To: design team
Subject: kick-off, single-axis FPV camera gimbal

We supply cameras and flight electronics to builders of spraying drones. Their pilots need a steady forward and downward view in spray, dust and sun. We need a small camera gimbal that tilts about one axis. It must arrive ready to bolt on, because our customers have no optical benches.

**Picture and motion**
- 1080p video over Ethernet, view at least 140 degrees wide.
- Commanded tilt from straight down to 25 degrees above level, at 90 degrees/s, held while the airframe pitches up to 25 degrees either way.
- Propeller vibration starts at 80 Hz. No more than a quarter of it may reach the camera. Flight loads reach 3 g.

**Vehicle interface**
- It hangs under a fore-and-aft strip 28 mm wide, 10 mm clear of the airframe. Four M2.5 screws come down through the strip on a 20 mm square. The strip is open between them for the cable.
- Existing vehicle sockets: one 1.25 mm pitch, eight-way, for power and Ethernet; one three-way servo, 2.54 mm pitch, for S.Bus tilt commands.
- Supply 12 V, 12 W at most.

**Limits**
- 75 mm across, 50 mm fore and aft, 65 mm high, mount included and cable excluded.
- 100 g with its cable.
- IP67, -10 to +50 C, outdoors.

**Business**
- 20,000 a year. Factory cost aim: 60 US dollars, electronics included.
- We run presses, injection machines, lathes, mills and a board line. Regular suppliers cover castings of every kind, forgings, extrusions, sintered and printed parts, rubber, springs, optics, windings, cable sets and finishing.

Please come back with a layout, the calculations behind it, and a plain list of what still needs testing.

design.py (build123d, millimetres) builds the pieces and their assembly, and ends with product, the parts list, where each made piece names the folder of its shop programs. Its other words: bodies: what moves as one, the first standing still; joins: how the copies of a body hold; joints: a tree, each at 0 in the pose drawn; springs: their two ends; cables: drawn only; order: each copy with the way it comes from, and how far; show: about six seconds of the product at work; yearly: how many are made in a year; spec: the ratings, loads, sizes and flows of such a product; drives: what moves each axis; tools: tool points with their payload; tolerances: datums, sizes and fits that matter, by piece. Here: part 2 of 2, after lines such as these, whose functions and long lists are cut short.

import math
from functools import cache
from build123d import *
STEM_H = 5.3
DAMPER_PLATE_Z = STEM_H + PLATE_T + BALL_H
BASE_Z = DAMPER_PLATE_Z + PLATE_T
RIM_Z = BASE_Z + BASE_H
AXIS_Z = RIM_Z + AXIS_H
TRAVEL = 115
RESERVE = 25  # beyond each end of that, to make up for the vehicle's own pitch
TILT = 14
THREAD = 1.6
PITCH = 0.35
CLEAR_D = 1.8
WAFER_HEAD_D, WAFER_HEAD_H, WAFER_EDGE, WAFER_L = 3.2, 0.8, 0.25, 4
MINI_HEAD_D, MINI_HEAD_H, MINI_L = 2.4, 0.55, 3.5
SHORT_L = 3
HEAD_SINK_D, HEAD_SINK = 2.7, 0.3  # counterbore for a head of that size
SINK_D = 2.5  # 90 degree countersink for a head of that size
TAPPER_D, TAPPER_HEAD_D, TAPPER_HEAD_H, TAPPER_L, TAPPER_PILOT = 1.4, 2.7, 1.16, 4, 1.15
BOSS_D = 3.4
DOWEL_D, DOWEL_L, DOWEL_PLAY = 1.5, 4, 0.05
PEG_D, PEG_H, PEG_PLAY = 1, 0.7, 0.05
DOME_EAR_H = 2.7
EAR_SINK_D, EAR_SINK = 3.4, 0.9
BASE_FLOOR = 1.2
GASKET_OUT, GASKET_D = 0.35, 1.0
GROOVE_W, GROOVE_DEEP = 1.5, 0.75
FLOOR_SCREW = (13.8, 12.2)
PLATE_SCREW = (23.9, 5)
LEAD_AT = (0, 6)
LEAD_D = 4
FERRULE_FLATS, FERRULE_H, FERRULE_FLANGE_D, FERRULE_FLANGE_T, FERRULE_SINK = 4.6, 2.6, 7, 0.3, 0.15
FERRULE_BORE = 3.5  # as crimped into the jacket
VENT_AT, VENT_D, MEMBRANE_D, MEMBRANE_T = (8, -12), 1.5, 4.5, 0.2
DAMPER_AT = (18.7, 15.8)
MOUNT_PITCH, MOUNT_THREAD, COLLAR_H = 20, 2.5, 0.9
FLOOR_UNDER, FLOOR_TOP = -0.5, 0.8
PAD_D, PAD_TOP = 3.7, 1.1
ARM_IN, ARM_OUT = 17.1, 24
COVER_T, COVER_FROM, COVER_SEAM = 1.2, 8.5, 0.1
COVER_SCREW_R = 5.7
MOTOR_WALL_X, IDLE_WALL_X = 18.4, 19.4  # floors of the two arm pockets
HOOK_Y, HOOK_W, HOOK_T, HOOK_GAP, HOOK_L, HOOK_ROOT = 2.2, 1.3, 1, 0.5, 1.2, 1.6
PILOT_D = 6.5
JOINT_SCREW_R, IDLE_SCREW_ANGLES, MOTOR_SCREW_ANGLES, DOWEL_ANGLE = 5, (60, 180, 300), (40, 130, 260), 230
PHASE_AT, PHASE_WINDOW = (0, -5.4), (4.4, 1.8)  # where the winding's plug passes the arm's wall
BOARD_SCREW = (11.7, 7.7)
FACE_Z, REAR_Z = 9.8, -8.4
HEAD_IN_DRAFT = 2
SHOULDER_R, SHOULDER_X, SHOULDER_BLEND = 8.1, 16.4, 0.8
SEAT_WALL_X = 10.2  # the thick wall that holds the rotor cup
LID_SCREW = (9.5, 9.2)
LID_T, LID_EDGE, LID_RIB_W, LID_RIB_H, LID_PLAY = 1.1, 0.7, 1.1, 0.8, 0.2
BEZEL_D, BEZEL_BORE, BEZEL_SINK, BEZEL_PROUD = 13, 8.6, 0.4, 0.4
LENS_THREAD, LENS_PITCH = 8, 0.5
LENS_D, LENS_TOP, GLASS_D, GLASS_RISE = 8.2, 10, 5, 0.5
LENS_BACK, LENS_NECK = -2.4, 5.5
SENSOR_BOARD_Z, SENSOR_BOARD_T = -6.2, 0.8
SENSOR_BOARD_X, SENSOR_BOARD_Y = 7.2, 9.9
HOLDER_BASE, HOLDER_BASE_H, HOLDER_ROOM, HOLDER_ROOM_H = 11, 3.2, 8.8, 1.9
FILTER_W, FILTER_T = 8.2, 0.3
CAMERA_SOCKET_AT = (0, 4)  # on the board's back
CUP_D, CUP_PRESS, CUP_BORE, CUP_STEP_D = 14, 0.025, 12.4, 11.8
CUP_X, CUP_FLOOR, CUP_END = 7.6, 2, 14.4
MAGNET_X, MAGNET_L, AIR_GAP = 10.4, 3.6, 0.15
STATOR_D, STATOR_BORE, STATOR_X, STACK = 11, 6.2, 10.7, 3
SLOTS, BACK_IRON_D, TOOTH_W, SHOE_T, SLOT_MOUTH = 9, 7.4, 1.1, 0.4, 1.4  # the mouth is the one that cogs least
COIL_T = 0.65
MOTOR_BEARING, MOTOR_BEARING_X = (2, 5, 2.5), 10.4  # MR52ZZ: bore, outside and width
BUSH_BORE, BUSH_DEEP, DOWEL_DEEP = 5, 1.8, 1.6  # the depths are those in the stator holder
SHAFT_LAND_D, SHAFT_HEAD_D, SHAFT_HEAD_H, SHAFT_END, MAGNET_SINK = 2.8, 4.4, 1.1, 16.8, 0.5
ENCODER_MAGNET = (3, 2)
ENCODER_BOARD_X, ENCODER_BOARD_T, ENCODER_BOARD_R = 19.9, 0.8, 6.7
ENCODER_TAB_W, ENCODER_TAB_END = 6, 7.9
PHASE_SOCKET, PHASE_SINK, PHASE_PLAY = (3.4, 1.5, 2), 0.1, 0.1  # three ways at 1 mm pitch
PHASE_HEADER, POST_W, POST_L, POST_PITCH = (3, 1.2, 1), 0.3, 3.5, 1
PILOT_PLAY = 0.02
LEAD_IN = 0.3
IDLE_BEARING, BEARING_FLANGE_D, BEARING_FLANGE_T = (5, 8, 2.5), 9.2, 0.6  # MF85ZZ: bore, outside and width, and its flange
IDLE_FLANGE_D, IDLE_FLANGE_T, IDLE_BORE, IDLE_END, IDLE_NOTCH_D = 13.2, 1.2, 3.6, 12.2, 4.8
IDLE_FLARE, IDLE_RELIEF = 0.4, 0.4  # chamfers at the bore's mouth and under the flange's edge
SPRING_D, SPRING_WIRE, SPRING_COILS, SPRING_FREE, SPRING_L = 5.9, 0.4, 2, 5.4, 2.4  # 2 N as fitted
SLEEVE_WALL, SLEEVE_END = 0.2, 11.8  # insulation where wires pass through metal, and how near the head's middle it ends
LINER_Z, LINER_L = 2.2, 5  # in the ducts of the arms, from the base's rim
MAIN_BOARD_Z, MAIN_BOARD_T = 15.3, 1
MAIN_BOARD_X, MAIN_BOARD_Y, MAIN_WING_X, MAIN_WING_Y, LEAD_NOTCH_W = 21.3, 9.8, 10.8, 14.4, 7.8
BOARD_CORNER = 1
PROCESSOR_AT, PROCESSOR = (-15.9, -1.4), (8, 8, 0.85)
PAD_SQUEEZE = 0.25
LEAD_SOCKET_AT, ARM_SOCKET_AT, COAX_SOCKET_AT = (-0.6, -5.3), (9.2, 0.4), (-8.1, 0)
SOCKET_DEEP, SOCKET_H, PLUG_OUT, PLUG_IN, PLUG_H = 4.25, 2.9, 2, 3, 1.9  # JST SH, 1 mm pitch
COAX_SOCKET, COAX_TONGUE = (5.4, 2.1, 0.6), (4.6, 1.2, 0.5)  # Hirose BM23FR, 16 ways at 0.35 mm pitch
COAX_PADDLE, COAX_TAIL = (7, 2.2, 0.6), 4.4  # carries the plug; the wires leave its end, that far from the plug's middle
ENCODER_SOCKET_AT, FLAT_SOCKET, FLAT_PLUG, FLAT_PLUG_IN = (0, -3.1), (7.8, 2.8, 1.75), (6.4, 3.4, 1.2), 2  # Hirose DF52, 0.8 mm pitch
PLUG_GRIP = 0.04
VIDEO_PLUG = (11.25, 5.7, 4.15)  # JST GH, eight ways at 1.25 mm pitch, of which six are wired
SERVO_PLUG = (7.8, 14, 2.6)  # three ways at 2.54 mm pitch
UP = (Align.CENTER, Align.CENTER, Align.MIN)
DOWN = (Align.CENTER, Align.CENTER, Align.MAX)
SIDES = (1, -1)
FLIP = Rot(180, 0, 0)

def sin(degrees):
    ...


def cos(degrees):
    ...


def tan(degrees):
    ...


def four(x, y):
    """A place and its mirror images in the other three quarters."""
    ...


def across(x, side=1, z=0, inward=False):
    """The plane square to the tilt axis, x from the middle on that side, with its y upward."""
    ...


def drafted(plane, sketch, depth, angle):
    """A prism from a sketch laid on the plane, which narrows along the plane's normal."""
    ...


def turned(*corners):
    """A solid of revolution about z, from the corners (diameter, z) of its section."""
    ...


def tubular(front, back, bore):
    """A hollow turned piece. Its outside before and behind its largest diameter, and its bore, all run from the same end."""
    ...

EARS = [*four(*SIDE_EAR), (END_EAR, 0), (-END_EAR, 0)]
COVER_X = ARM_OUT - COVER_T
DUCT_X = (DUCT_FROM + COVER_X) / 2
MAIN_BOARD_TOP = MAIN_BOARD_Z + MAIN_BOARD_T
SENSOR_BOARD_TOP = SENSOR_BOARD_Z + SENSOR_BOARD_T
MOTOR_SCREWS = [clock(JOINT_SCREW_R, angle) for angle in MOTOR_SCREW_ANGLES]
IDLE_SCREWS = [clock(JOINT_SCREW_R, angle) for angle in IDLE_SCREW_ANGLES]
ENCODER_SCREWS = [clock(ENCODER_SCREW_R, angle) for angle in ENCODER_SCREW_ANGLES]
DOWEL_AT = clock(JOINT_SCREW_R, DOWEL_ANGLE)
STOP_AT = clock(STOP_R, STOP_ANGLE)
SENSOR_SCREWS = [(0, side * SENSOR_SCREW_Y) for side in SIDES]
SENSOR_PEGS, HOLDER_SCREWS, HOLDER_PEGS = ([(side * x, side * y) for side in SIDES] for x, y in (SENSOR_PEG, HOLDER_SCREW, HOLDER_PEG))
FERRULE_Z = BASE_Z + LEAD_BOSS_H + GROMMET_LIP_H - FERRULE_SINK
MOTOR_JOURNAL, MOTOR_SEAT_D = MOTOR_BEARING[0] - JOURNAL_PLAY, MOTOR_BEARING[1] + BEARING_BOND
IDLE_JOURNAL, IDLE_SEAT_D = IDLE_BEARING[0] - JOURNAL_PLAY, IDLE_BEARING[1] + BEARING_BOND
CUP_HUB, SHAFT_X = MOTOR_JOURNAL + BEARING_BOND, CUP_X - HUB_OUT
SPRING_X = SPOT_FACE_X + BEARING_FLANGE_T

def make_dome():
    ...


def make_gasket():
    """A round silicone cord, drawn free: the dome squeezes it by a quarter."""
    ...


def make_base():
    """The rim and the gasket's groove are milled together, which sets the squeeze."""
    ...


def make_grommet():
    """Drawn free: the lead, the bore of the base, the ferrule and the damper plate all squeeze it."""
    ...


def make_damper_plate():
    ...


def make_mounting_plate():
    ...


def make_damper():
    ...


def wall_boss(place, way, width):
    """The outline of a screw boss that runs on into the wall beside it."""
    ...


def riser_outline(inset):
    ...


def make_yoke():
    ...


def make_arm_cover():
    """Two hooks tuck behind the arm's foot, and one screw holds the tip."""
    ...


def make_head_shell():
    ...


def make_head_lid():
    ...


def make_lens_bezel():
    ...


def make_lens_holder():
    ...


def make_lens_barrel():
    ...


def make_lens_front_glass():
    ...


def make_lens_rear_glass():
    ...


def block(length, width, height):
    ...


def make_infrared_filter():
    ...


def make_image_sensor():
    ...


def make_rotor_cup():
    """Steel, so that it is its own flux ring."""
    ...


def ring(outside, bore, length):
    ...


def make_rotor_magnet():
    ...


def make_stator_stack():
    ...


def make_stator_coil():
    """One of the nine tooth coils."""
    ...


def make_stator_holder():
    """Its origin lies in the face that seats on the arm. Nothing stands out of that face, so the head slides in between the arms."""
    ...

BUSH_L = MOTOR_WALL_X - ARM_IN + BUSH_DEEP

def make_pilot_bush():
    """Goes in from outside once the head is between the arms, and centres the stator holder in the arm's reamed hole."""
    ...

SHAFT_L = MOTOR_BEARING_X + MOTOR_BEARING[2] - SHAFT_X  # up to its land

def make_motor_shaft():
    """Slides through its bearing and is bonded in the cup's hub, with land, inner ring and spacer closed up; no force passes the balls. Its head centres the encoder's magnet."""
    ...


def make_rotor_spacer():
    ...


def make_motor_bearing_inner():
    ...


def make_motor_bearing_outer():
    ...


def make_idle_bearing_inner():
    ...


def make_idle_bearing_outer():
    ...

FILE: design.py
def make_preload_spring():
    """Pushes the idle bearing's inner ring along its journal, and so takes up the play of both bearings."""
    return ring(SPRING_D, SPRING_D - 2 * SPRING_WIRE, SPRING_L)


def make_encoder_magnet():
    return turned((0, 0), (ENCODER_MAGNET[0], 0), ENCODER_MAGNET, (0, ENCODER_MAGNET[1]))


def idle_shaft_section():
    pilot, tip, step = PILOT_D - PILOT_PLAY, IDLE_END - IDLE_WALL_X, SPRING_X + SPRING_L - IDLE_WALL_X
    outside = [(IDLE_JOURNAL - LEAD_IN, tip), (IDLE_JOURNAL, tip + LEAD_IN), (IDLE_JOURNAL, step), (pilot - LEAD_IN, step), (pilot, step + LEAD_IN), (pilot, 0),
               (IDLE_FLANGE_D - 2 * IDLE_RELIEF, 0), (IDLE_FLANGE_D, IDLE_RELIEF), (IDLE_FLANGE_D, IDLE_FLANGE_T)]
    bore = [(IDLE_BORE + 2 * LEAD_IN, tip), (IDLE_BORE, tip + LEAD_IN), (IDLE_BORE, IDLE_FLANGE_T - IDLE_FLARE), (IDLE_BORE + 2 * IDLE_FLARE, IDLE_FLANGE_T)]
    return outside, [], bore


def make_idle_shaft():
    """Hollow for the camera's harness and its plug, and flared so that it can't chafe. Its origin lies in the face that seats on the arm."""
    body = tubular(*idle_shaft_section())
    with BuildPart() as shaft:
        add(body)
        with Locations(*IDLE_SCREWS):
            Hole(CLEAR_D / 2)
        extrude(wall_boss((0, COVER_SCREW_R), 90, IDLE_NOTCH_D), IDLE_FLANGE_T, dir=(0, 0, 1), mode=Mode.SUBTRACT)  # the notch round the cover's boss clocks it
    return shaft.part


def make_harness_sleeve():
    return ring(IDLE_BORE, IDLE_BORE - 2 * SLEEVE_WALL, IDLE_WALL_X + IDLE_FLANGE_T - IDLE_FLARE - SLEEVE_END)


def make_duct_liner():
    """Round sleeving, drawn as it lies against the walls of an arm's duct."""
    inset = (LINER_Z - FLOOR_UNDER) * tan(HEAD_IN_DRAFT)
    outside, bore = riser_outline(inset), riser_outline(inset + SLEEVE_WALL)
    with BuildPart() as liner:
        add(drafted(Plane.XY, outside, LINER_L, HEAD_IN_DRAFT))
        add(drafted(Plane.XY, bore, LINER_L, HEAD_IN_DRAFT), mode=Mode.SUBTRACT)
    return liner.part


def make_dowel_pin():
    return turned((0, 0), (DOWEL_D - LEAD_IN, 0), (DOWEL_D, LEAD_IN), (DOWEL_D, DOWEL_L), (0, DOWEL_L))


# ---------------------------------------------------------------- boards, sockets and plugs


def main_board_outline():
    with BuildSketch() as outline:
        Rectangle(2 * MAIN_BOARD_X, 2 * MAIN_BOARD_Y)
        Rectangle(2 * MAIN_WING_X, 2 * MAIN_WING_Y)
        with Locations((LEAD_AT[0], LEAD_AT[1] + MAIN_BOARD_Y / 2)):
            SlotCenterToCenter(MAIN_BOARD_Y, LEAD_NOTCH_W, rotation=90, mode=Mode.SUBTRACT)
        fillet([v for v in outline.vertices() if abs(v.Y) > LEAD_AT[1] + 1], BOARD_CORNER)
    return outline.sketch


def sensor_board_outline():
    with BuildSketch() as outline:
        RectangleRounded(2 * SENSOR_BOARD_X, 2 * SENSOR_BOARD_Y, BOARD_CORNER)
    return outline.sketch


def encoder_board_outline():
    boss = wall_boss((0, COVER_SCREW_R), 90, BOSS_D + 0.5)
    with BuildSketch() as outline:
        Circle(ENCODER_BOARD_R)
        Rectangle(ENCODER_TAB_W, ENCODER_TAB_END, align=(Align.CENTER, Align.MAX))
        add(boss, mode=Mode.SUBTRACT)
        fillet([v for v in outline.vertices() if abs(v.Y) > COVER_SCREW_R + 0.1 and abs(v.X) > 1], 0.4)
    return outline.sketch


def bare_board(outline, thickness, holes, pegs=()):
    with BuildPart() as board:
        extrude(outline, thickness, dir=(0, 0, 1))
        with Locations(*holes):
            Hole(CLEAR_D / 2)
        for place in pegs:
            with Locations(place):
                Hole((PEG_D + PEG_PLAY) / 2)
    return board.part


def make_main_board():
    return bare_board(main_board_outline(), MAIN_BOARD_T, four(*BOARD_SCREW))


def make_sensor_board():
    return bare_board(sensor_board_outline(), SENSOR_BOARD_T, SENSOR_SCREWS + HOLDER_SCREWS, SENSOR_PEGS + HOLDER_PEGS)


def make_encoder_board():
    return bare_board(encoder_board_outline(), ENCODER_BOARD_T, ENCODER_SCREWS)


def make_video_processor():
    return block(*PROCESSOR)


THERMAL_PAD_T = MAIN_BOARD_Z - PROCESSOR[2] - BASE_Z - BASE_FLOOR + PAD_SQUEEZE


def make_thermal_pad():
    return block(PROCESSOR[0] - 1, PROCESSOR[1] - 1, THERMAL_PAD_T)


def make_vent_membrane():
    return turned((0, 0), (MEMBRANE_D, 0), (MEMBRANE_D, MEMBRANE_T), (0, MEMBRANE_T))


def make_lead_ferrule():
    """Crimped to a hexagon on the jacket. A pull on the lead ends at the base, under its flange; a push or a twist ends at the yoke's fork."""
    with BuildPart() as ferrule:
        with BuildSketch():
            RegularPolygon(FERRULE_FLATS / 2, 6, major_radius=False, rotation=30)
        extrude(amount=FERRULE_H)
        Cylinder(FERRULE_FLANGE_D / 2, FERRULE_FLANGE_T, align=UP)
        Hole(FERRULE_BORE / 2)
    return ferrule.part


def wire_socket(ways):
    """A side-entry socket with its mouth toward +y; the pocket lies off the middle, which keys the plug."""
    with BuildPart() as socket:
        Box(ways + 2, SOCKET_DEEP, SOCKET_H, align=UP)
        with Locations((0, SOCKET_DEEP / 2, 0.6)):
            Box(ways + 0.8, PLUG_IN, PLUG_H, align=(Align.CENTER, Align.MAX, Align.MIN), mode=Mode.SUBTRACT)
    return socket.part


def wire_plug(ways):
    with BuildPart() as plug:
        with Locations((0, SOCKET_DEEP / 2, 0.6)):
            Box(ways + 0.8 + PLUG_GRIP, PLUG_IN, PLUG_H + PLUG_GRIP, align=(Align.CENTER, Align.MAX, Align.MIN))
        with Locations((0, SOCKET_DEEP / 2, 0.3)):
            Box(ways + 2, PLUG_OUT, SOCKET_H - 0.3, align=(Align.CENTER, Align.MIN, Align.MIN))
    return plug.part


def make_lead_socket():
    return wire_socket(8)


def make_lead_plug():
    return wire_plug(8)


def make_arm_socket():
    return wire_socket(7)


def make_arm_plug():
    return wire_plug(7)


FLAT_PLUG_Z = (FLAT_SOCKET[2] - FLAT_PLUG[2]) / 2


def make_encoder_socket():
    """A side-entry socket with its mouth toward -y."""
    with BuildPart() as socket:
        Box(*FLAT_SOCKET, align=UP)
        with Locations((0, -FLAT_SOCKET[1] / 2, FLAT_PLUG_Z)):
            Box(FLAT_PLUG[0] - PLUG_GRIP, FLAT_PLUG_IN, FLAT_PLUG[2] - PLUG_GRIP, align=(Align.CENTER, Align.MIN, Align.MIN), mode=Mode.SUBTRACT)
    return socket.part


def make_encoder_plug():
    with BuildPart() as plug:
        with Locations((0, FLAT_PLUG_IN - FLAT_SOCKET[1] / 2, FLAT_PLUG_Z)):
            Box(*FLAT_PLUG, align=(Align.CENTER, Align.MAX, Align.MIN))
    return plug.part


def make_phase_socket():
    """Its mouth lies in its origin."""
    with BuildPart() as socket:
        Box(*PHASE_SOCKET, align=DOWN)
        with GridLocations(POST_PITCH, 0, 3, 1):
            Box(POST_W - PLUG_GRIP, POST_W - PLUG_GRIP, PHASE_SOCKET[2] - 0.2, align=DOWN, mode=Mode.SUBTRACT)
    return socket.part


def make_phase_header():
    """It hangs under its board, with its posts through the arm's wall."""
    with BuildPart() as header:
        Box(*PHASE_HEADER, align=DOWN)
        with GridLocations(POST_PITCH, 0, 3, 1):
            Box(POST_W, POST_W, PHASE_HEADER[2] + POST_L, align=DOWN)
    return header.part


def make_coax_socket():
    length, width, height = COAX_TONGUE
    with BuildPart() as socket:
        Box(*COAX_SOCKET, align=UP)
        with Locations((0, 0, COAX_SOCKET[2])):
            Box(length - PLUG_GRIP, width - PLUG_GRIP, height, align=DOWN, mode=Mode.SUBTRACT)
    return socket.part


def make_coax_plug():
    """The wires leave the paddle's end, toward -x, so that it goes end-on through the idle shaft."""
    with BuildPart() as plug:
        with Locations((-COAX_TAIL, 0, COAX_SOCKET[2])):
            Box(*COAX_PADDLE, align=(Align.MIN, Align.CENTER, Align.MIN))
        with Locations((0, 0, COAX_SOCKET[2])):
            Box(*COAX_TONGUE, align=DOWN)
    return plug.part


def make_video_plug():
    """The wires enter at its origin, and it points along +y."""
    width, length, height = VIDEO_PLUG
    with BuildPart() as plug:
        Box(width, length, height - 1.2, align=(Align.CENTER, Align.MIN, Align.CENTER))
        with Locations(*[(side * (width / 2 - 0.4), 0, 0.6) for side in SIDES]):
            Box(0.8, 2, height - 1.2, align=(Align.CENTER, Align.MIN, Align.CENTER))
        with Locations((0, 1, height / 2 - 0.6)):  # latch
            Box(4, length - 1.5, 1, align=(Align.CENTER, Align.MIN, Align.MIN))
        with Locations((0, length, 0)):
            with GridLocations(1.25, 0, 8, 1):
                Box(0.6, 4, 1.2, mode=Mode.SUBTRACT)
    return plug.part


def make_servo_plug():
    """The wires enter at its origin, and it points along +y."""
    width, length, height = SERVO_PLUG
    with BuildPart() as plug:
        Box(width, length, height, align=(Align.CENTER, Align.MIN, Align.CENTER))
        chamfer(plug.edges().filter_by(Axis.Y).group_by(Axis.Z)[0], 0.5)
        with Locations((0, length, 0)):
            with GridLocations(2.54, 0, 3, 1):
                Box(1, 10, 1, mode=Mode.SUBTRACT)
    return plug.part


# ---------------------------------------------------------------- screws


def cross_recess(head_d):
    with BuildSketch() as recess:
        Rectangle(head_d * 0.6, head_d * 0.15)
        Rectangle(head_d * 0.15, head_d * 0.6)
    return recess.sketch


def cross_screw(thread, length, head_d, head_h, tip=0.2, edge=None):
    recess = cross_recess(head_d)
    with BuildPart() as screw:
        Cylinder(head_d / 2, head_h, align=UP)
        fillet(screw.edges().group_by(Axis.Z)[-1], edge or head_h * 0.45)
        Cylinder(thread / 2, length, align=DOWN)
        chamfer(screw.edges().group_by(Axis.Z)[0], tip)
        extrude(Pos(0, 0, head_h) * recess, head_h * 0.65, dir=(0, 0, -1), mode=Mode.SUBTRACT)
    return screw.part


def make_wafer_screw():
    return cross_screw(THREAD, WAFER_L, WAFER_HEAD_D, WAFER_HEAD_H, edge=WAFER_EDGE)


def make_mini_screw():
    return cross_screw(THREAD, MINI_L, MINI_HEAD_D, MINI_HEAD_H)


def make_short_screw():
    return cross_screw(THREAD, SHORT_L, MINI_HEAD_D, MINI_HEAD_H)


def make_flat_screw():
    cone, recess = (MINI_HEAD_D - THREAD) / 2, cross_recess(MINI_HEAD_D)
    with BuildPart() as screw:
        add(turned((0, 0), (MINI_HEAD_D, 0), (THREAD, -cone), (THREAD, 0.2 - MINI_L), (THREAD - 0.4, -MINI_L), (0, -MINI_L)))
        extrude(recess, cone, dir=(0, 0, -1), mode=Mode.SUBTRACT)
    return screw.part


def make_tapping_screw():
    return cross_screw(TAPPER_D, TAPPER_L, TAPPER_HEAD_D, TAPPER_HEAD_H, 0.5)


# ---------------------------------------------------------------- places

HEAD_PLACE = Location((0, 0, AXIS_Z), (TILT, 0, 0))
SENSOR_TOP = HEAD_PLACE * Pos(0, 0, SENSOR_BOARD_TOP)
CAMERA_SOCKET = HEAD_PLACE * Pos(*CAMERA_SOCKET_AT, SENSOR_BOARD_Z) * FLIP
LEAD_SOCKET = Pos(*LEAD_SOCKET_AT, MAIN_BOARD_TOP)
ARM_SOCKET = Location((*ARM_SOCKET_AT, MAIN_BOARD_TOP), -90)
BASE_COAX_SOCKET = Location((*COAX_SOCKET_AT, MAIN_BOARD_TOP), 90)
VIDEO_PLUG_PLACE = Location((-28.6, -66.5, 16.2), 30) * Rot(50, 55, 0)
SERVO_PLUG_PLACE = Location((-30.6, -69.2, 10), 61) * Rot(-13, -46, 0)
IDLE_BEARING_X = SPRING_X - IDLE_BEARING[2]


def on_axis(x, side=1):
    """A piece's z along the tilt axis, pointing out on that side."""
    return across(x, side, AXIS_Z).location


ENCODER_TOP = on_axis(ENCODER_BOARD_X + ENCODER_BOARD_T)
ENCODER_SOCKET = ENCODER_TOP * Pos(*ENCODER_SOCKET_AT)

if __name__ == "__main__":
    wafer_screw, mini_screw, short_screw, flat_screw, tapping_screw = make_wafer_screw(), make_mini_screw(), make_short_screw(), make_flat_screw(), make_tapping_screw()
    damper, arm_cover, stator_coil, dowel_pin = make_damper(), make_arm_cover(), make_stator_coil(), make_dowel_pin()
    coax_socket, coax_plug, duct_liner = make_coax_socket(), make_coax_plug(), make_duct_liner()
    assembly = Compound(children=[
        Pos(0, 0, BASE_Z) * make_base(),  # Base-1
        Pos(0, 0, RIM_Z) * make_dome(),  # Dome-1
        Pos(0, 0, RIM_Z - GROOVE_DEEP + GASKET_D / 2) * make_gasket(),  # Dome gasket-1
        *[Pos(x, y, RIM_Z + DOME_EAR_H - EAR_SINK) * wafer_screw for x, y in EARS],  # Dome screw
        Pos(*LEAD_AT, BASE_Z) * make_grommet(),  # Lead grommet-1
        Pos(*LEAD_AT, FERRULE_Z) * make_lead_ferrule(),  # Lead ferrule-1
        Pos(*VENT_AT, BASE_Z + BASE_FLOOR) * make_vent_membrane(),  # Vent membrane-1
        Pos(0, 0, DAMPER_PLATE_Z) * make_damper_plate(),  # Damper plate-1
        *[Pos(x, y, DAMPER_PLATE_Z + (SINK_D - MINI_HEAD_D) / 2) * FLIP * flat_screw for x, y in four(*PLATE_SCREW)],  # Plate screw
        *[Pos(x, y, 0) * damper for x, y in four(*DAMPER_AT)],  # Damper
        Pos(0, 0, STEM_H) * make_mounting_plate(),  # Mounting plate-1
        Pos(0, 0, RIM_Z) * make_yoke(),  # Yoke-1
        *[Pos(x, y, RIM_Z + PAD_TOP) * wafer_screw for x, y in four(*FLOOR_SCREW)],  # Floor screw
        *[on_axis(COVER_X, side) * arm_cover for side in SIDES],  # Arm cover
        *[on_axis(ARM_OUT - HEAD_SINK, side) * Pos(0, COVER_SCREW_R) * mini_screw for side in SIDES],  # Cover screw
        *[Pos(side * DUCT_X, 0, RIM_Z + LINER_Z) * duct_liner for side in SIDES],  # Duct liner
        Pos(0, 0, MAIN_BOARD_Z) * make_main_board(),  # Main board-1
        *[Pos(x, y, MAIN_BOARD_Z) * FLIP * mini_screw for x, y in four(*BOARD_SCREW)],  # Main board screw
        Pos(*PROCESSOR_AT, MAIN_BOARD_Z) * FLIP * make_video_processor(),  # Video processor-1
        Pos(*PROCESSOR_AT, BASE_Z + BASE_FLOOR) * make_thermal_pad(),  # Thermal pad-1
        LEAD_SOCKET * make_lead_socket(),  # Lead socket-1
        LEAD_SOCKET * make_lead_plug(),  # Lead plug-1
        ARM_SOCKET * make_arm_socket(),  # Arm socket-1
        ARM_SOCKET * make_arm_plug(),  # Arm plug-1
        *[place * coax_socket for place in (BASE_COAX_SOCKET, CAMERA_SOCKET)],  # Coax socket
        *[place * coax_plug for place in (BASE_COAX_SOCKET, CAMERA_SOCKET)],  # Coax plug
        on_axis(ARM_IN) * make_stator_holder(),  # Stator holder-1
        *[on_axis(MOTOR_WALL_X) * Pos(*place) * mini_screw for place in MOTOR_SCREWS],  # Motor screw
        on_axis(ARM_IN - BUSH_DEEP) * make_pilot_bush(),  # Pilot bush-1
        on_axis(ARM_IN - DOWEL_DEEP) * Pos(*DOWEL_AT) * dowel_pin,  # Motor dowel-1
        on_axis(ARM_IN - PHASE_SINK) * Pos(*PHASE_AT) * make_phase_socket(),  # Phase socket-1
        on_axis(STATOR_X) * make_stator_stack(),  # Motor stator-1
        *[on_axis(STATOR_X) * Rot(0, 0, 360 * k / SLOTS) * stator_coil for k in range(SLOTS)],  # Stator coil
        on_axis(MOTOR_BEARING_X) * make_motor_bearing_outer(),  # Motor bearing outer ring-1
        on_axis(MOTOR_BEARING_X) * make_motor_bearing_inner(),  # Motor bearing inner ring-1
        on_axis(CUP_X) * make_rotor_cup(),  # Rotor cup-1

        on_axis(MAGNET_X) * make_rotor_magnet(),  # Motor rotor magnet-1
        on_axis(CUP_X + CUP_FLOOR) * make_rotor_spacer(),  # Rotor spacer-1
        on_axis(SHAFT_X) * make_motor_shaft(),  # Motor shaft-1
        on_axis(SHAFT_END - MAGNET_SINK) * make_encoder_magnet(),  # Encoder magnet-1
        on_axis(ENCODER_BOARD_X) * make_encoder_board(),  # Encoder board-1
        *[ENCODER_TOP * Pos(*place) * short_screw for place in ENCODER_SCREWS],  # Encoder board screw
        on_axis(ENCODER_BOARD_X) * Pos(*PHASE_AT) * make_phase_header(),  # Phase header-1
        ENCODER_SOCKET * make_encoder_socket(),  # Encoder socket-1
        ENCODER_SOCKET * make_encoder_plug(),  # Encoder plug-1
        on_axis(IDLE_WALL_X, -1) * make_idle_shaft(),  # Idle shaft-1
        *[on_axis(IDLE_WALL_X + IDLE_FLANGE_T, -1) * Pos(*place) * mini_screw for place in IDLE_SCREWS],  # Idle shaft screw
        on_axis(SLEEVE_END, -1) * make_harness_sleeve(),  # Harness sleeve-1
        on_axis(IDLE_WALL_X - DOWEL_L, -1) * Pos(*STOP_AT) * dowel_pin,  # Stop pin-1
        on_axis(SPRING_X, -1) * make_preload_spring(),  # Preload spring-1
        on_axis(IDLE_BEARING_X, -1) * make_idle_bearing_outer(),  # Idle bearing outer ring-1
        on_axis(IDLE_BEARING_X, -1) * make_idle_bearing_inner(),  # Idle bearing inner ring-1
        HEAD_PLACE * make_head_shell(),  # Head shell-1
        HEAD_PLACE * Pos(0, 0, REAR_Z) * make_head_lid(),  # Head lid-1
        *[HEAD_PLACE * Pos(x, y, REAR_Z - LID_T + HEAD_SINK) * FLIP * short_screw for x, y in four(*LID_SCREW)],  # Lid screw
        HEAD_PLACE * Pos(0, 0, FACE_Z - BEZEL_SINK) * make_lens_bezel(),  # Lens bezel-1
        HEAD_PLACE * Pos(0, 0, SENSOR_BOARD_Z) * make_sensor_board(),  # Sensor board-1
        *[HEAD_PLACE * Pos(x, y, SENSOR_BOARD_Z) * FLIP * mini_screw for x, y in SENSOR_SCREWS],  # Sensor board screw
        SENSOR_TOP * make_image_sensor(),  # Image sensor-1
        SENSOR_TOP * make_lens_holder(),  # Lens holder-1
        *[HEAD_PLACE * Pos(x, y, SENSOR_BOARD_Z) * FLIP * tapping_screw for x, y in HOLDER_SCREWS],  # Lens holder screw
        SENSOR_TOP * Pos(0, 0, HOLDER_ROOM_H - FILTER_T) * make_infrared_filter(),  # Infrared filter-1
        HEAD_PLACE * make_lens_barrel(),  # Lens barrel-1
        HEAD_PLACE * make_lens_front_glass(),  # Lens front glass-1
        HEAD_PLACE * make_lens_rear_glass(),  # Lens rear glass-1
        VIDEO_PLUG_PLACE * make_video_plug(),  # Video plug-1
        SERVO_PLUG_PLACE * make_servo_plug(),  # Servo plug-1
    ])


# ---------------------------------------------------------------- wiring

LEAD_BEND_R, LEAD_HEADING = 12, 217
LEAD_RUN = [(-19, -9), (-24.5, -16), (-27.5, -22.5), (-28, -30), (-26, -38), (-21.5, -45), (-15, -49.5), (-7, -51.5)]
HANK = [(2, -51, 2), (12.5, -51, 2), (20, -53.5, 2), (24, -59, 2), (23, -65, 2), (17, -68, 2), (5.5, -66.5, 2), (-9, -63, 2), (-21, -60, 2), (-29, -58.5, 2.5), (-32, -54, 3), (-28, -51, 4), (-19.5, -51.5, 5),
        (-8.5, -54, 5.5), (2.5, -53.5, 5.5), (12.5, -53.5, 5.5), (20, -56.5, 5.5), (23, -62.5, 5.5), (20.5, -68, 5.5), (14.5, -70, 5.5), (4, -68.5, 5.5), (-9, -65.5, 5.5), (-20.5, -63, 5.5), (-29, -60.5, 6), (-32, -56, 6.5), (-28, -53, 7.5), (-19, -54.5, 8.5),
        (-8.5, -57, 9), (2, -56.5, 9), (11.5, -56.5, 9), (18.5, -60, 9), (21.5, -66, 9), (20, -71.5, 9), (14.5, -74, 9), (4.5, -72.5, 9), (-8.5, -68.5, 9), (-20.5, -66, 9), (-29.5, -63, 9), (-33.5, -58.5, 9.5), (-30, -55.5, 10.5), (-19.5, -57.5, 12),
        (-12, -63, 12), (-5, -70, 12), (3, -74.5, 12), (12.5, -77, 12.5), (18.5, -75, 12.5), (20, -69, 12.5), (16.5, -63, 12.5), (9, -60.5, 13.5), (1, -63, 15)]
SLEEVE = [(-6.5, -66.5, 15.5), (-12, -68.5, 15.5), (-18.5, -70, 15.5)]
SLEEVE_D, WIRE_D, PAIR_D, TIE_D = 4.8, 1, 1.3, 1.2
PAIR_LOOP = [(-18.5, -71.5, 13), (-12, -69, 12.5), (-5, -66, 12), (1.5, -64.5, 12), (8, -63.5, 13), (13.5, -65, 14), (16, -69.5, 15.5), (13.5, -74, 15.5), (7.5, -75, 15.5), (-0.5, -73.5, 15.5), (-10, -72, 15), (-16.5, -72.5, 13), (-23, -73, 11)]
TIE = [(-7, -49, 1), (-6.5, -49.5, 5), (-7.5, -53.5, 10), (-9, -59.5, 15), (-8.5, -67, 18.5), (-9.5, -72.5, 16.5), (-11, -72.5, 10), (-11, -67.5, 3), (-10, -64, 0.6), (-8, -54, 0.6), (-7, -49, 1)]
CORE_D, ARM_WIRE_D, PHASE_D, COAX_D = 0.6, 0.5, 0.4, 1.1
WIRE_COLOURS = {"black": "#1a1a1a", "red": "#d8262c", "yellow": "#f2c21b", "green": "#159a80", "blue": "#1f6fc4", "white": "#d9d5e0", "orange": "#e87a1e", "copper": "#b8733a"}
CORE_COLOURS = ["red", "black", "yellow", "green", "blue", "white", "yellow", "black"]  # 12 V, ground, two Ethernet pairs, S.Bus and its ground
ARM_WIRE_COLOURS = ["red", "black", "yellow", "orange", "white", "blue", "green"]  # 3.3 V, ground, I2C clock and data, three phases
LOOP_R, LOOP_Z, COAX_BEND = 4, 20.2, 3.5  # the camera harness's service loop under the bridge, and its bends


def point(place, *local):
    return tuple((place * Pos(*local)).position)


def way(place, *local):
    return tuple(Vector(point(place, *local)) - place.position)


def run(points, start=None, end=None, body="frame"):
    """Stations of a cable that runs smoothly through the points."""
    ways = [Vector(points[min(k + 1, len(points) - 1)]) - Vector(points[max(k - 1, 0)]) for k in range(len(points))]
    ways[0], ways[-1] = Vector(start or ways[0]), Vector(end or ways[-1])
    return [[body, list(p), list(w.normalized())] for p, w in zip(points, ways)]


def cable(diameter, colour, stations):
    return {"d": diameter, "finish": f"{WIRE_COLOURS[colour]} plastic", "through": stations}


JACKET_END = FERRULE_Z + FERRULE_H
PLUG_BACK, WIRE_Z = SOCKET_DEEP / 2 + PLUG_OUT, 0.6 + PLUG_H / 2


def lead():
    floor, heading = LEAD_D / 2, (cos(LEAD_HEADING), sin(LEAD_HEADING), 0)
    foot = (LEAD_AT[0] + LEAD_BEND_R * heading[0], LEAD_AT[1] + LEAD_BEND_R * heading[1], floor)
    down = run([(*LEAD_AT, JACKET_END), (*LEAD_AT, floor + LEAD_BEND_R)])
    return cable(LEAD_D, "black", down + run([foot, *[(x, y, floor) for x, y in LEAD_RUN], *HANK, *SLEEVE], heading))


def lead_core(k):
    """From the jacket's end over to the plug on the main board."""
    x, y = LEAD_AT[0] + (3.5 - k) * 0.35, LEAD_AT[1] + (0.5 if k % 2 else -0.3)
    end = point(LEAD_SOCKET, 3.5 - k, PLUG_BACK, WIRE_Z)
    top = (x + (end[0] - x) * 0.2, y - 2.2, JACKET_END + 2)
    return cable(CORE_D, CORE_COLOURS[k], [["frame", [x, y, JACKET_END], [0, 0, 1]], ["frame", list(top), [(end[0] - x) * 0.15, -1, 0]], ["frame", list(end), [0, -1, 0]]])


def video_wire(k):
    x, y, z = SLEEVE[-1]
    start = (x, y + (k - 2.5) * 0.55, z + (0.5 if k % 2 else -0.5))
    return cable(WIRE_D, CORE_COLOURS[k], run([start, point(VIDEO_PLUG_PLACE, (k - 3.5) * 1.25, 0, 0)], (-1, -0.2, 0), way(VIDEO_PLUG_PLACE, 0, 1, 0)))


def servo_wire(k):
    """Signal and ground take the outer ways; the middle one, the receiver's supply, stays empty."""
    loop = [(x - k * 0.6, y + k * 1.2, z + k * 0.6) for x, y, z in PAIR_LOOP]
    return cable(PAIR_D, CORE_COLOURS[6 + k], run([SLEEVE[-1], *loop, point(SERVO_PLUG_PLACE, (2 * k - 1) * 2.54, 0, 0)], (-1, -0.2, 0), way(SERVO_PLUG_PLACE, 0, 1, 0)))


def arm_wire(k):
    """From the plug on the main board, along the duct and up the motor's arm, with slack enough to draw its other plug."""
    start, lane, bend = point(ARM_SOCKET, 3 - k, PLUG_BACK, WIRE_Z), (k - 3) * 0.55, 1.7
    end = point(ENCODER_SOCKET, (k - 3) * 0.8, FLAT_PLUG_IN - FLAT_SOCKET[1] / 2 - FLAT_PLUG[1], FLAT_SOCKET[2] / 2)
    low = start[2] - 0.6
    stations = [(start, (1, (lane - start[1]) / 4, -0.3)), ((end[0] - bend, lane, low), (1, 0, 0)), ((end[0], lane, low + bend), (0, 0, 1)),
                ((DUCT_X - 0.8, lane, RIM_Z + COVER_FROM - 0.5), (0, 0, 1)), ((end[0], end[1], end[2] - 1.2), (0, 0, 1)), (end, (0, 0, 1))]
    return cable(ARM_WIRE_D, ARM_WIRE_COLOURS[k], [["frame", list(p), list(w)] for p, w in stations])


def phase_lead(k):
    """From the winding to its socket in the holder's flange."""
    y = PHASE_AT[0] + (k - 1) * POST_PITCH
    start = (STATOR_X + STACK + COIL_T, y, AXIS_Z - STATOR_D / 2 + SHOE_T + PHASE_D)
    return cable(PHASE_D, "copper", run([start, (ARM_IN - PHASE_SINK - PHASE_SOCKET[2], y, AXIS_Z + PHASE_AT[1])]))


def camera_harness():
    """Fine coaxial wires: round a service loop, up the idle arm, through the hollow shaft where they twist, and round the sensor board's edge to its back."""
    tail, bend, rise = (-COAX_TAIL, 0, COAX_SOCKET[2] + COAX_PADDLE[2] / 2), COAX_BEND, 0.85 - COVER_X
    (x, y, z), duct_z = point(BASE_COAX_SOCKET, *tail), LOOP_Z - 1.2
    loop = [((x, y, z), (0, -1, 0)), ((x + LOOP_R, y - LOOP_R, (z + LOOP_Z) / 2 + 0.4), (1, 0, 0.45)), ((x + 2 * LOOP_R, y, LOOP_Z), (0, 1, 0)), ((x + LOOP_R, y + LOOP_R, LOOP_Z), (-1, 0, 0))]
    arm = [((rise + 0.7 + bend, 0, duct_z), (-1, 0, 0)), ((rise + 0.7, 0, duct_z + bend), (0, 0, 1)), ((rise + 0.6, 0, RIM_Z + COVER_FROM), (-0.1, 0, 1)),
           ((rise, 0, AXIS_Z - JOINT_SCREW_R - 1), (0, 0, 1)), ((rise, 0, AXIS_Z + 0.8 - bend), (0, 0, 1)), ((rise + bend, 0, AXIS_Z + 0.8), (1, 0, 0))]
    back = Vector(0, CAMERA_SOCKET_AT[1], SENSOR_BOARD_Z - tail[2])
    aside, leave = back.normalized(), -SLEEVE_END - 1.2
    swing = [(Vector(leave, 0, 0) + aside * 0.7, (1, 0, 0)), (Vector(leave + bend, 0, 0) + (aside * 0.7 + back) / 2, aside), (Vector(leave + 2 * bend, 0, 0) + back, (1, 0, 0))]
    head = [(point(HEAD_PLACE, *p), way(HEAD_PLACE, *w)) for p, w in swing] + [(point(CAMERA_SOCKET, *tail), (1, 0, 0))]
    return cable(COAX_D, "black", [["frame", list(p), list(w)] for p, w in loop + arm] + [["head", list(p), list(w)] for p, w in head])


# ---------------------------------------------------------------- product


def copies(name, count):
    return [f"{name}-{k + 1}" for k in range(count)]


def made(folder, material, finish):
    return {"folder": folder, "material": material, "finish": finish}


def bought(name, material, finish, grams, **more):
    return {"bought": name, "material": material, "finish": finish, "grams": grams, **more}


def locked_screw(kind, length, grams, plain=0):
    """Stainless for the weather, and with a nylon patch against shaking, since liquid thread lock would crack the dome."""
    return bought(f"{kind} M{THREAD} x {length}, cross recess, nylon patch", "stainless steel A2", "blackened steel", grams,
                  threads=[{"male": True, "d": THREAD, "pitch": PITCH, "from": [0, 0, -plain], "to": [0, 0, -length]}])


def put(names, heading=None, travel=12):
    return {"put": [names] if isinstance(names, str) else names, **({"from": list(heading), "travel": travel} if heading else {})}


LENS_WAY, BACK_WAY = (0, -sin(TILT), cos(TILT)), (0, sin(TILT), -cos(TILT))
PLUS_X, MINUS_X, ABOVE, BELOW = (1, 0, 0), (-1, 0, 0), (0, 0, 1), (0, 0, -1)
WAFER_SCREW = locked_screw("wafer head screw", WAFER_L, 0.1)
MINI_SCREW = locked_screw("precision pan head screw JCIS 10-70", MINI_L, 0.07)
SHORT_SCREW = locked_screw("precision pan head screw JCIS 10-70", SHORT_L, 0.06)
DOWEL = bought("hardened dowel pin 1.5 m6 x 4, ISO 8734", "hardened steel", "steel", 0.055)
FLAT_SCREW = locked_screw("precision countersunk screw JCIS 10-70", MINI_L, 0.05, (MINI_HEAD_D - THREAD) / 2)
# About 7 mN m an ampere: 0.002 N m at 0.3 A and 0.9 W, and 0.006 N m at 0.85 A and 7.6 W, which 12 V can still drive
MOTOR = "frameless brushless gimbal motor 1103, outer rotor, 9 slots, 12 poles, 14 ohm, 12 V, 0.002 N m"
STATOR, MAGNET_RING = f"wound stator of a {MOTOR}", f"rotor magnet ring of a {MOTOR}"
SMALL_BEARING, LARGE_BEARING = "ball bearing MR52ZZ 2 x 5 x 2.5", "flanged ball bearing MF85ZZ 5 x 8 x 2.5"
LENS = "wide-angle board lens M8 x 0.5, 160 degrees, for a 1/2.7 inch sensor"
CAST_BLACK = "#1d1d1f paint"

product = {
    "name": "Single-axis FPV camera gimbal",
    "yearly": 20000,
    "pieces": {
        "Base": made("base", "aluminium A380", CAST_BLACK),
        "Dome": made("dome", "PC", "clear"),  # an optical, UV-stabilised grade, with a hard coat
        "Dome gasket": made("dome_gasket", "silicone", "#d9d4c0 rubber"),
        "Lead grommet": made("lead_grommet", "rubber EPDM", "black rubber"),
        "Damper plate": made("damper_plate", "aluminium 5052-H32", "black anodised"),
        "Mounting plate": made("mounting_plate", "aluminium 5052-H32", "black anodised"),
        "Damper": made("damper", "silicone", "black rubber"),
        "Yoke": made("yoke", "aluminium A380", CAST_BLACK),
        "Arm cover": made("arm_cover", "PC-ABS", "#1d1d1f plastic"),
        "Head shell": made("head_shell", "aluminium A380", CAST_BLACK),
        "Head lid": made("head_lid", "aluminium A380", CAST_BLACK),
        "Lens bezel": made("lens_bezel", "aluminium 6061-T6", "black anodised"),
        "Lens holder": made("lens_holder", "PBT-GF30", "black plastic"),
        "Rotor cup": made("rotor_cup", "free-cutting steel 11SMnPb30", "nickel"),
        "Stator holder": made("stator_holder", "aluminium 7075-T6", "aluminium"),
        "Motor shaft": made("motor_shaft", "stainless steel 304", "stainless steel"),
        "Idle shaft": made("idle_shaft", "aluminium 7075-T6", "aluminium"),
        "Pilot bush": made("pilot_bush", "aluminium 7075-T6", "aluminium"),
        "Preload spring": made("preload_spring", "stainless steel 304", "stainless steel"),
        "Main board": made("main_board", "FR4", "green"),
        "Sensor board": made("sensor_board", "FR4", "green"),
        "Encoder board": made("encoder_board", "FR4", "green"),
        "Dome screw": WAFER_SCREW,  # tightened to 0.02 N m over the drag of its patch: 60 N, or 11 MPa on the polycarbonate
        "Floor screw": WAFER_SCREW,
        "Plate screw": FLAT_SCREW,
        **{name: MINI_SCREW for name in ("Cover screw", "Main board screw", "Motor screw", "Idle shaft screw", "Sensor board screw")},
        "Encoder board screw": SHORT_SCREW,
        "Lid screw": SHORT_SCREW,
        "Lens holder screw": {"bought": "TAPPING 1.4x4", "finish": "blackened steel"},
        "Stop pin": DOWEL,
        "Motor dowel": DOWEL,
        "Harness sleeve": bought("silicone sleeving 3.2 x 0.2", "silicone", "white rubber", 0.02),
        "Duct liner": bought("silicone sleeving 6 x 0.2", "silicone", "white rubber", 0.02),
        "Motor stator": bought(STATOR, "laminated silicon steel", "steel", 0.85),
        "Stator coil": bought(STATOR, "copper", "copper", 0.05),
        "Motor rotor magnet": bought(MAGNET_RING, "neodymium", "nickel", 0.53),
        "Rotor spacer": bought("spacer ring 2 x 2.8 x 0.8", "brass", "brass", 0.02),
        "Motor bearing outer ring": bought(SMALL_BEARING, "bearing steel", "steel", 0.13),
        "Motor bearing inner ring": bought(SMALL_BEARING, "bearing steel", "steel", 0.06),
        "Idle bearing outer ring": bought(LARGE_BEARING, "bearing steel", "steel", 0.3),
        "Idle bearing inner ring": bought(LARGE_BEARING, "bearing steel", "steel", 0.12),
        "Encoder magnet": bought("encoder magnet 3 x 2, magnetised across", "neodymium", "nickel", 0.11),
        "Lens barrel": bought(LENS, "aluminium", "black anodised", 1.3, threads=[{"male": True, "d": LENS_THREAD, "pitch": LENS_PITCH, "from": [0, 0, LENS_NECK], "to": [0, 0, LENS_BACK]}]),
        "Lens front glass": bought(LENS, "glass", "clear", 0.08),
        "Lens rear glass": bought(LENS, "glass", "clear", 0.25),
        "Infrared filter": bought("infrared cut filter 8.2 x 8.2 x 0.3", "glass", "clear", 0.05),
        "Image sensor": bought("CMOS image sensor 1/2.7 inch, 2 MP, 0.15 W", "silicon and glass", "#27305a plastic", 0.05),
        "Video processor": bought("network camera processor QFN-68, H.265, with memory and Ethernet PHY, 0.8 W", "epoxy and copper", "black plastic", 0.18),
        "Thermal pad": bought("self-adhesive thermal pad 7 x 7 x 1, 3 W/mK", "silicone", "light blue rubber", 0.14),
        "Vent membrane": bought("self-adhesive vent membrane 4.5, IP67", "polyester with an acrylic adhesive ring", "white plastic", 0.01),  # the carrier of an ePTFE film
        "Lead ferrule": bought("flanged crimp ferrule for a 4 mm cable, hexagon crimp", "brass", "brass", 0.24),
        "Lead socket": bought("socket JST SM08B-SRSS-TB, 8 ways, 1 A", "PA6", "white plastic", 0.15),
        "Lead plug": bought("plug JST SHR-08V-S-B, 8 ways, 1 A", "PBT", "white plastic", 0.1),
        "Arm socket": bought("socket JST SM07B-SRSS-TB, 7 ways, 1 A", "PA6", "white plastic", 0.14),
        "Arm plug": bought("plug JST SHR-07V-S-B, 7 ways, 1 A", "PBT", "white plastic", 0.09),
        "Encoder socket": bought("socket Hirose DF52-7S-0.8H, 7 ways, 1.5 A", "LCP", "black plastic", 0.06),
        "Encoder plug": bought("plug Hirose DF52-7P-0.8C, 7 ways, 1.5 A", "PBT", "white plastic", 0.04),
        "Phase socket": bought("socket strip, 3 ways, 1 mm pitch, 1 A", "LCP", "black plastic", 0.02),
        "Phase header": bought("surface-mount pin header, 3 ways, 1 mm pitch, 1 A", "LCP and brass", "black plastic", 0.02),
        "Coax socket": bought("socket Hirose BM23FR0.6-16DS-0.35V, 16 ways", "LCP", "black plastic", 0.01),
        "Coax plug": bought("plug Hirose BM23FR0.6-16DP-0.35V on the paddle of a made-up harness of 14 fine coaxial wires", "LCP and polyimide", "#b8733a plastic", 0.03),
        "Video plug": bought("plug JST GHR-08V-S, 8 ways, 1 A", "PBT", "white plastic", 0.25),
        "Servo plug": bought("servo plug, 3 ways, 2.54 pitch", "PA6", "black plastic", 0.4),
    },
    "bodies": {
        "frame": ["Base-1"],
        "head": ["Head shell-1", "Head lid-1", *copies("Lid screw", 4), "Lens bezel-1", "Sensor board-1", *copies("Sensor board screw", 2), "Image sensor-1", "Lens holder-1",
                 *copies("Lens holder screw", 2), "Infrared filter-1", "Lens barrel-1", "Lens front glass-1", "Lens rear glass-1", "Coax socket-2", "Coax plug-2", "Rotor cup-1",
                 "Motor rotor magnet-1", "Rotor spacer-1", "Motor shaft-1", "Encoder magnet-1", "Motor bearing inner ring-1", "Idle bearing outer ring-1"],
    },
    "joins": [
        ["Vent membrane-1", "Base-1", "glue"],
        ["Lead grommet-1", "Base-1", "snap"],
        *[[damper, plate, "snap"] for damper in copies("Damper", 4) for plate in ("Damper plate-1", "Mounting plate-1")],
        ["Video processor-1", "Main board-1", "solder"],
        ["Thermal pad-1", "Base-1", "glue"],
        *[[socket, "Main board-1", "solder"] for socket in ("Lead socket-1", "Arm socket-1", "Coax socket-1")],
        *[[part, "Sensor board-1", "solder"] for part in ("Image sensor-1", "Coax socket-2")],
        *[[part, "Encoder board-1", "solder"] for part in ("Encoder socket-1", "Phase header-1")],
        *[[f"{kind} plug-{k}", f"{kind} socket-{k}", "press"] for kind, k in (("Lead", 1), ("Arm", 1), ("Encoder", 1), ("Coax", 1), ("Coax", 2))],  # friction locks
        *[[part, "Stator holder-1", "glue"] for part in ("Motor stator-1", "Phase socket-1", "Motor bearing outer ring-1")],
        ["Motor rotor magnet-1", "Rotor cup-1", "glue"],
        ["Motor shaft-1", "Rotor cup-1", "glue"],  # high-strength retainer; the motor's torque goes from the cup straight into the head
        ["Rotor cup-1", "Head shell-1", "press"],
        ["Encoder magnet-1", "Motor shaft-1", "glue"],
        ["Idle bearing outer ring-1", "Head shell-1", "glue"],
        *[[part, "Yoke-1", "glue"] for part in ("Stop pin-1", "Motor dowel-1", "Pilot bush-1")],  # with a low-strength retainer, so that they can be drawn
        ["Harness sleeve-1", "Idle shaft-1", "glue"],  # all sleeving with silicone adhesive
        *[[sleeve, "Yoke-1", "glue"] for sleeve in copies("Duct liner", 2)],
        ["Lens bezel-1", "Head shell-1", "glue"],
        ["Infrared filter-1", "Lens holder-1", "glue"],
        *[[glass, "Lens barrel-1", "glue"] for glass in ("Lens front glass-1", "Lens rear glass-1")],
        ["Lens barrel-1", "Lens holder-1", "glue"],  # locks the thread once the focus is set
    ],
    "tolerances": {  # the fits of the tilt joint, as cut
        "Rotor cup": {"features": [{"at": [(CUP_D + CUP_PRESS) / 2, 0, 3], "size": "js6"}, {"at": [CUP_HUB / 2, 0, CUP_FLOOR / 2], "size": "H7"}]},
        "Head shell": {"features": [{"at": [SEAT_WALL_X + 2, 0, CUP_D / 2], "size": "JS6"}, {"at": [-IDLE_BEARING_X - 1, 0, IDLE_SEAT_D / 2], "size": "H7"}]},
        "Motor shaft": {"features": [{"at": [MOTOR_JOURNAL / 2, 0, SHAFT_L / 2], "size": "js5"}]},
        "Stator holder": {"features": [{"at": [MOTOR_SEAT_D / 2, 0, MOTOR_BEARING_X + 1 - ARM_IN], "size": "H7"}, {"at": [PILOT_D / 2, 0, -BUSH_DEEP / 2], "size": "H7"}]},
        "Pilot bush": {"features": [{"at": [(PILOT_D - PILOT_PLAY) / 2, 0, BUSH_L / 2], "size": "js7"}]},
        "Idle shaft": {"features": [{"at": [IDLE_JOURNAL / 2, 0, IDLE_BEARING_X + 1 - IDLE_WALL_X], "size": "h6"}]},
    },
    "joints": [{"name": "tilt", "type": "hinge", "on": "frame", "moves": "head", "at": [0, 0, AXIS_Z], "axis": [1, 0, 0], "range": [-RESERVE - TILT, TRAVEL + RESERVE - TILT]}],
    "springs": [{"copy": "Preload spring-1", "from": ["frame", [-SPRING_X - SPRING_L, 0, AXIS_Z]], "to": ["frame", [-SPRING_X, 0, AXIS_Z]]}],
    "drives": [{"joint": "tilt", "by": ["Motor stator-1", "Motor rotor magnet-1"], "rated": 0.002, "peak": 0.006, "speed": 90, "brake": False}],
    "tools": [{"on": "Lens front glass-1", "at": list(point(HEAD_PLACE, 0, 0, LENS_TOP)), "payload_kg": 0}],  # the built-in camera is the only payload
    # 12 V, 1 A at most: from the vehicle, by the video plug and the lead, to the main board's 1.5 A fuse, diode, surge clamp, converter and motor driver.
    # 3.3 V, 0.6 A: step-down converter on the main board; feeds controller, processor, encoder (arm harness) and sensor board (camera harness).
    # 0.9 V, 0.7 A and 1.8 V, 0.1 A: on the main board, for the processor's core and memory. 2.8 V and 1.8 V, 0.05 A each: on the sensor board.
    # Tilt motor, 0.85 A peak: three-phase driver on the main board, three wires of the arm harness, encoder board, its header, the winding's socket.
    # Encoder: I2C to the controller, four wires of the arm harness. Image sensor (MIPI, I2C) and inertial sensor (I2C): camera harness.
    # Ethernet and S.Bus: the lead. There is no brake, fan or stop button.
    # Stall: the controller reads all three phase currents from the driver, allows the peak for 1 s and then 0.3 A; if it hangs, its watchdog resets it and the driver falls off.
    "cables": [
        lead(), *[lead_core(k) for k in range(8)], cable(SLEEVE_D, "black", run(SLEEVE)), *[video_wire(k) for k in range(6)], *[servo_wire(k) for k in range(2)],
        cable(TIE_D, "black", run(TIE)), *[arm_wire(k) for k in range(7)], *[phase_lead(k) for k in range(3)], camera_harness(),
    ],
    # The head goes between the arms open and without a wire; bush and dowel then find the stator holder from outside.
    # The camera's harness is fed up the idle arm and through its shaft, and plugged in with the head turned to its stop, back up; the lid is screwed on there too.
    # The lead is pushed through grommet and ferrule and given its plug; it is drawn back as the gimbal goes down.
    # All three plugs go into the main board while it hangs loose under the yoke.
    "order": [
        put("Base-1"), put("Lead grommet-1", BELOW), put("Lead ferrule-1", ABOVE), put(["Vent membrane-1", "Thermal pad-1"], ABOVE),
        put("Damper plate-1", BELOW), put(copies("Plate screw", 4), BELOW),
        {"group": "holder", "steps": [put("Lens holder-1"), put("Infrared filter-1", BACK_WAY)]},
        {"group": "camera", "steps": [
            put("Sensor board-1"), put("Image sensor-1", LENS_WAY), put("Coax socket-2", BACK_WAY), put("@holder", LENS_WAY), put(copies("Lens holder screw", 2), BACK_WAY),
            put(["Lens barrel-1", "Lens front glass-1", "Lens rear glass-1"], LENS_WAY)]},
        {"group": "rotor", "steps": [put("Rotor cup-1"), put("Motor rotor magnet-1", PLUS_X)]},
        {"group": "motor", "steps": [
            put("Stator holder-1"), put(["Motor stator-1", *copies("Stator coil", SLOTS)], MINUS_X), put("Phase socket-1", BELOW),
            put(["Motor bearing outer ring-1", "Motor bearing inner ring-1"], MINUS_X), put("Motor shaft-1", PLUS_X), put("Rotor spacer-1", MINUS_X), put("@rotor", MINUS_X)]},
        {"group": "head", "steps": [
            put("Head shell-1"), put("@motor", PLUS_X), put(["Idle bearing outer ring-1", "Idle bearing inner ring-1"], MINUS_X),
            put("@camera", BACK_WAY, 24), put(copies("Sensor board screw", 2), BACK_WAY), put("Lens bezel-1", LENS_WAY)]},
        {"group": "encoder", "steps": [put("Encoder board-1"), put("Encoder socket-1", PLUS_X), put("Phase header-1", MINUS_X)]},
        {"group": "main board", "steps": [
            put("Main board-1"), put("Video processor-1", BELOW), put(["Lead socket-1", "Arm socket-1", "Coax socket-1"], ABOVE),
            *[{"put": [plug], "path": [list(way(socket, 0, PLUG_IN + 0.1, 0)), [0, 0, 8]]} for plug, socket in (("Lead plug-1", LEAD_SOCKET), ("Arm plug-1", ARM_SOCKET))], put("Coax plug-1", ABOVE)]},
        {"group": "gimbal", "steps": [
            put("Yoke-1"), {"put": ["@head"], "path": [[(SHOULDER_X - ARM_IN) / 2, 0, 0], [0, 0, 26]]}, put(["Pilot bush-1", "Motor dowel-1"], PLUS_X), put(copies("Motor screw", 3), PLUS_X),
            put(["Stop pin-1", "Preload spring-1"], MINUS_X), put("Idle shaft-1", MINUS_X, 14), put([*copies("Idle shaft screw", 3), "Harness sleeve-1"], MINUS_X),
            put(copies("Duct liner", 2), BELOW), put("@main board", BELOW), put(copies("Main board screw", 4), BELOW),
            *[{"put": [part], "path": [list(way(HEAD_PLACE, 0, 0, -back)), list(way(HEAD_PLACE, 0, 30, 0))]}
              for part, back in (("Coax plug-2", 2.6), ("Head lid-1", LID_RIB_H + 0.2), *[(screw, SHORT_L + HEAD_SINK + 0.05) for screw in reversed(copies("Lid screw", 4))])],
            put("Encoder magnet-1", PLUS_X), put("@encoder", PLUS_X), put(copies("Encoder board screw", 2), PLUS_X), {"put": ["Encoder plug-1"], "path": [[0, 0, -FLAT_PLUG_IN - 0.1], [10, 0, 0]]},
            *[{"put": [f"Arm cover-{k + 1}"], "path": [[0, 0, HOOK_L + 0.15], [side * 10, 0, 0]]} for k, side in enumerate(SIDES)],
            put("Cover screw-1", PLUS_X), put("Cover screw-2", MINUS_X)]},
        put("@gimbal", ABOVE), put(copies("Floor screw", 4), ABOVE, 41), put("Dome gasket-1", ABOVE, 41), put("Dome-1", ABOVE, 41), put(copies("Dome screw", 6), ABOVE, 45),
        put(copies("Damper", 4), BELOW), put("Mounting plate-1", BELOW), put(["Video plug-1", "Servo plug-1"], ABOVE),
    ],
    "show": [{"move": {"tilt": 90 - TILT}, "seconds": 1.5}, {"move": {"tilt": TRAVEL + RESERVE - TILT}, "seconds": 0.8}, {"move": {"tilt": -RESERVE - TILT}, "seconds": 2.2},
             {"move": {"tilt": 45 - TILT}, "seconds": 1}, {"move": {"tilt": 0}, "seconds": 0.8}],
    "spec": {"grams": 88, "volts": 12, "watts": 12, "ip": 67, "celsius": [-10, 50], "use": "drone, outdoor", "mates": [["Mounting plate-1", f"holes {MOUNT_PITCH}"], ["Mounting plate-1", f"M{MOUNT_THREAD}"]]},
}
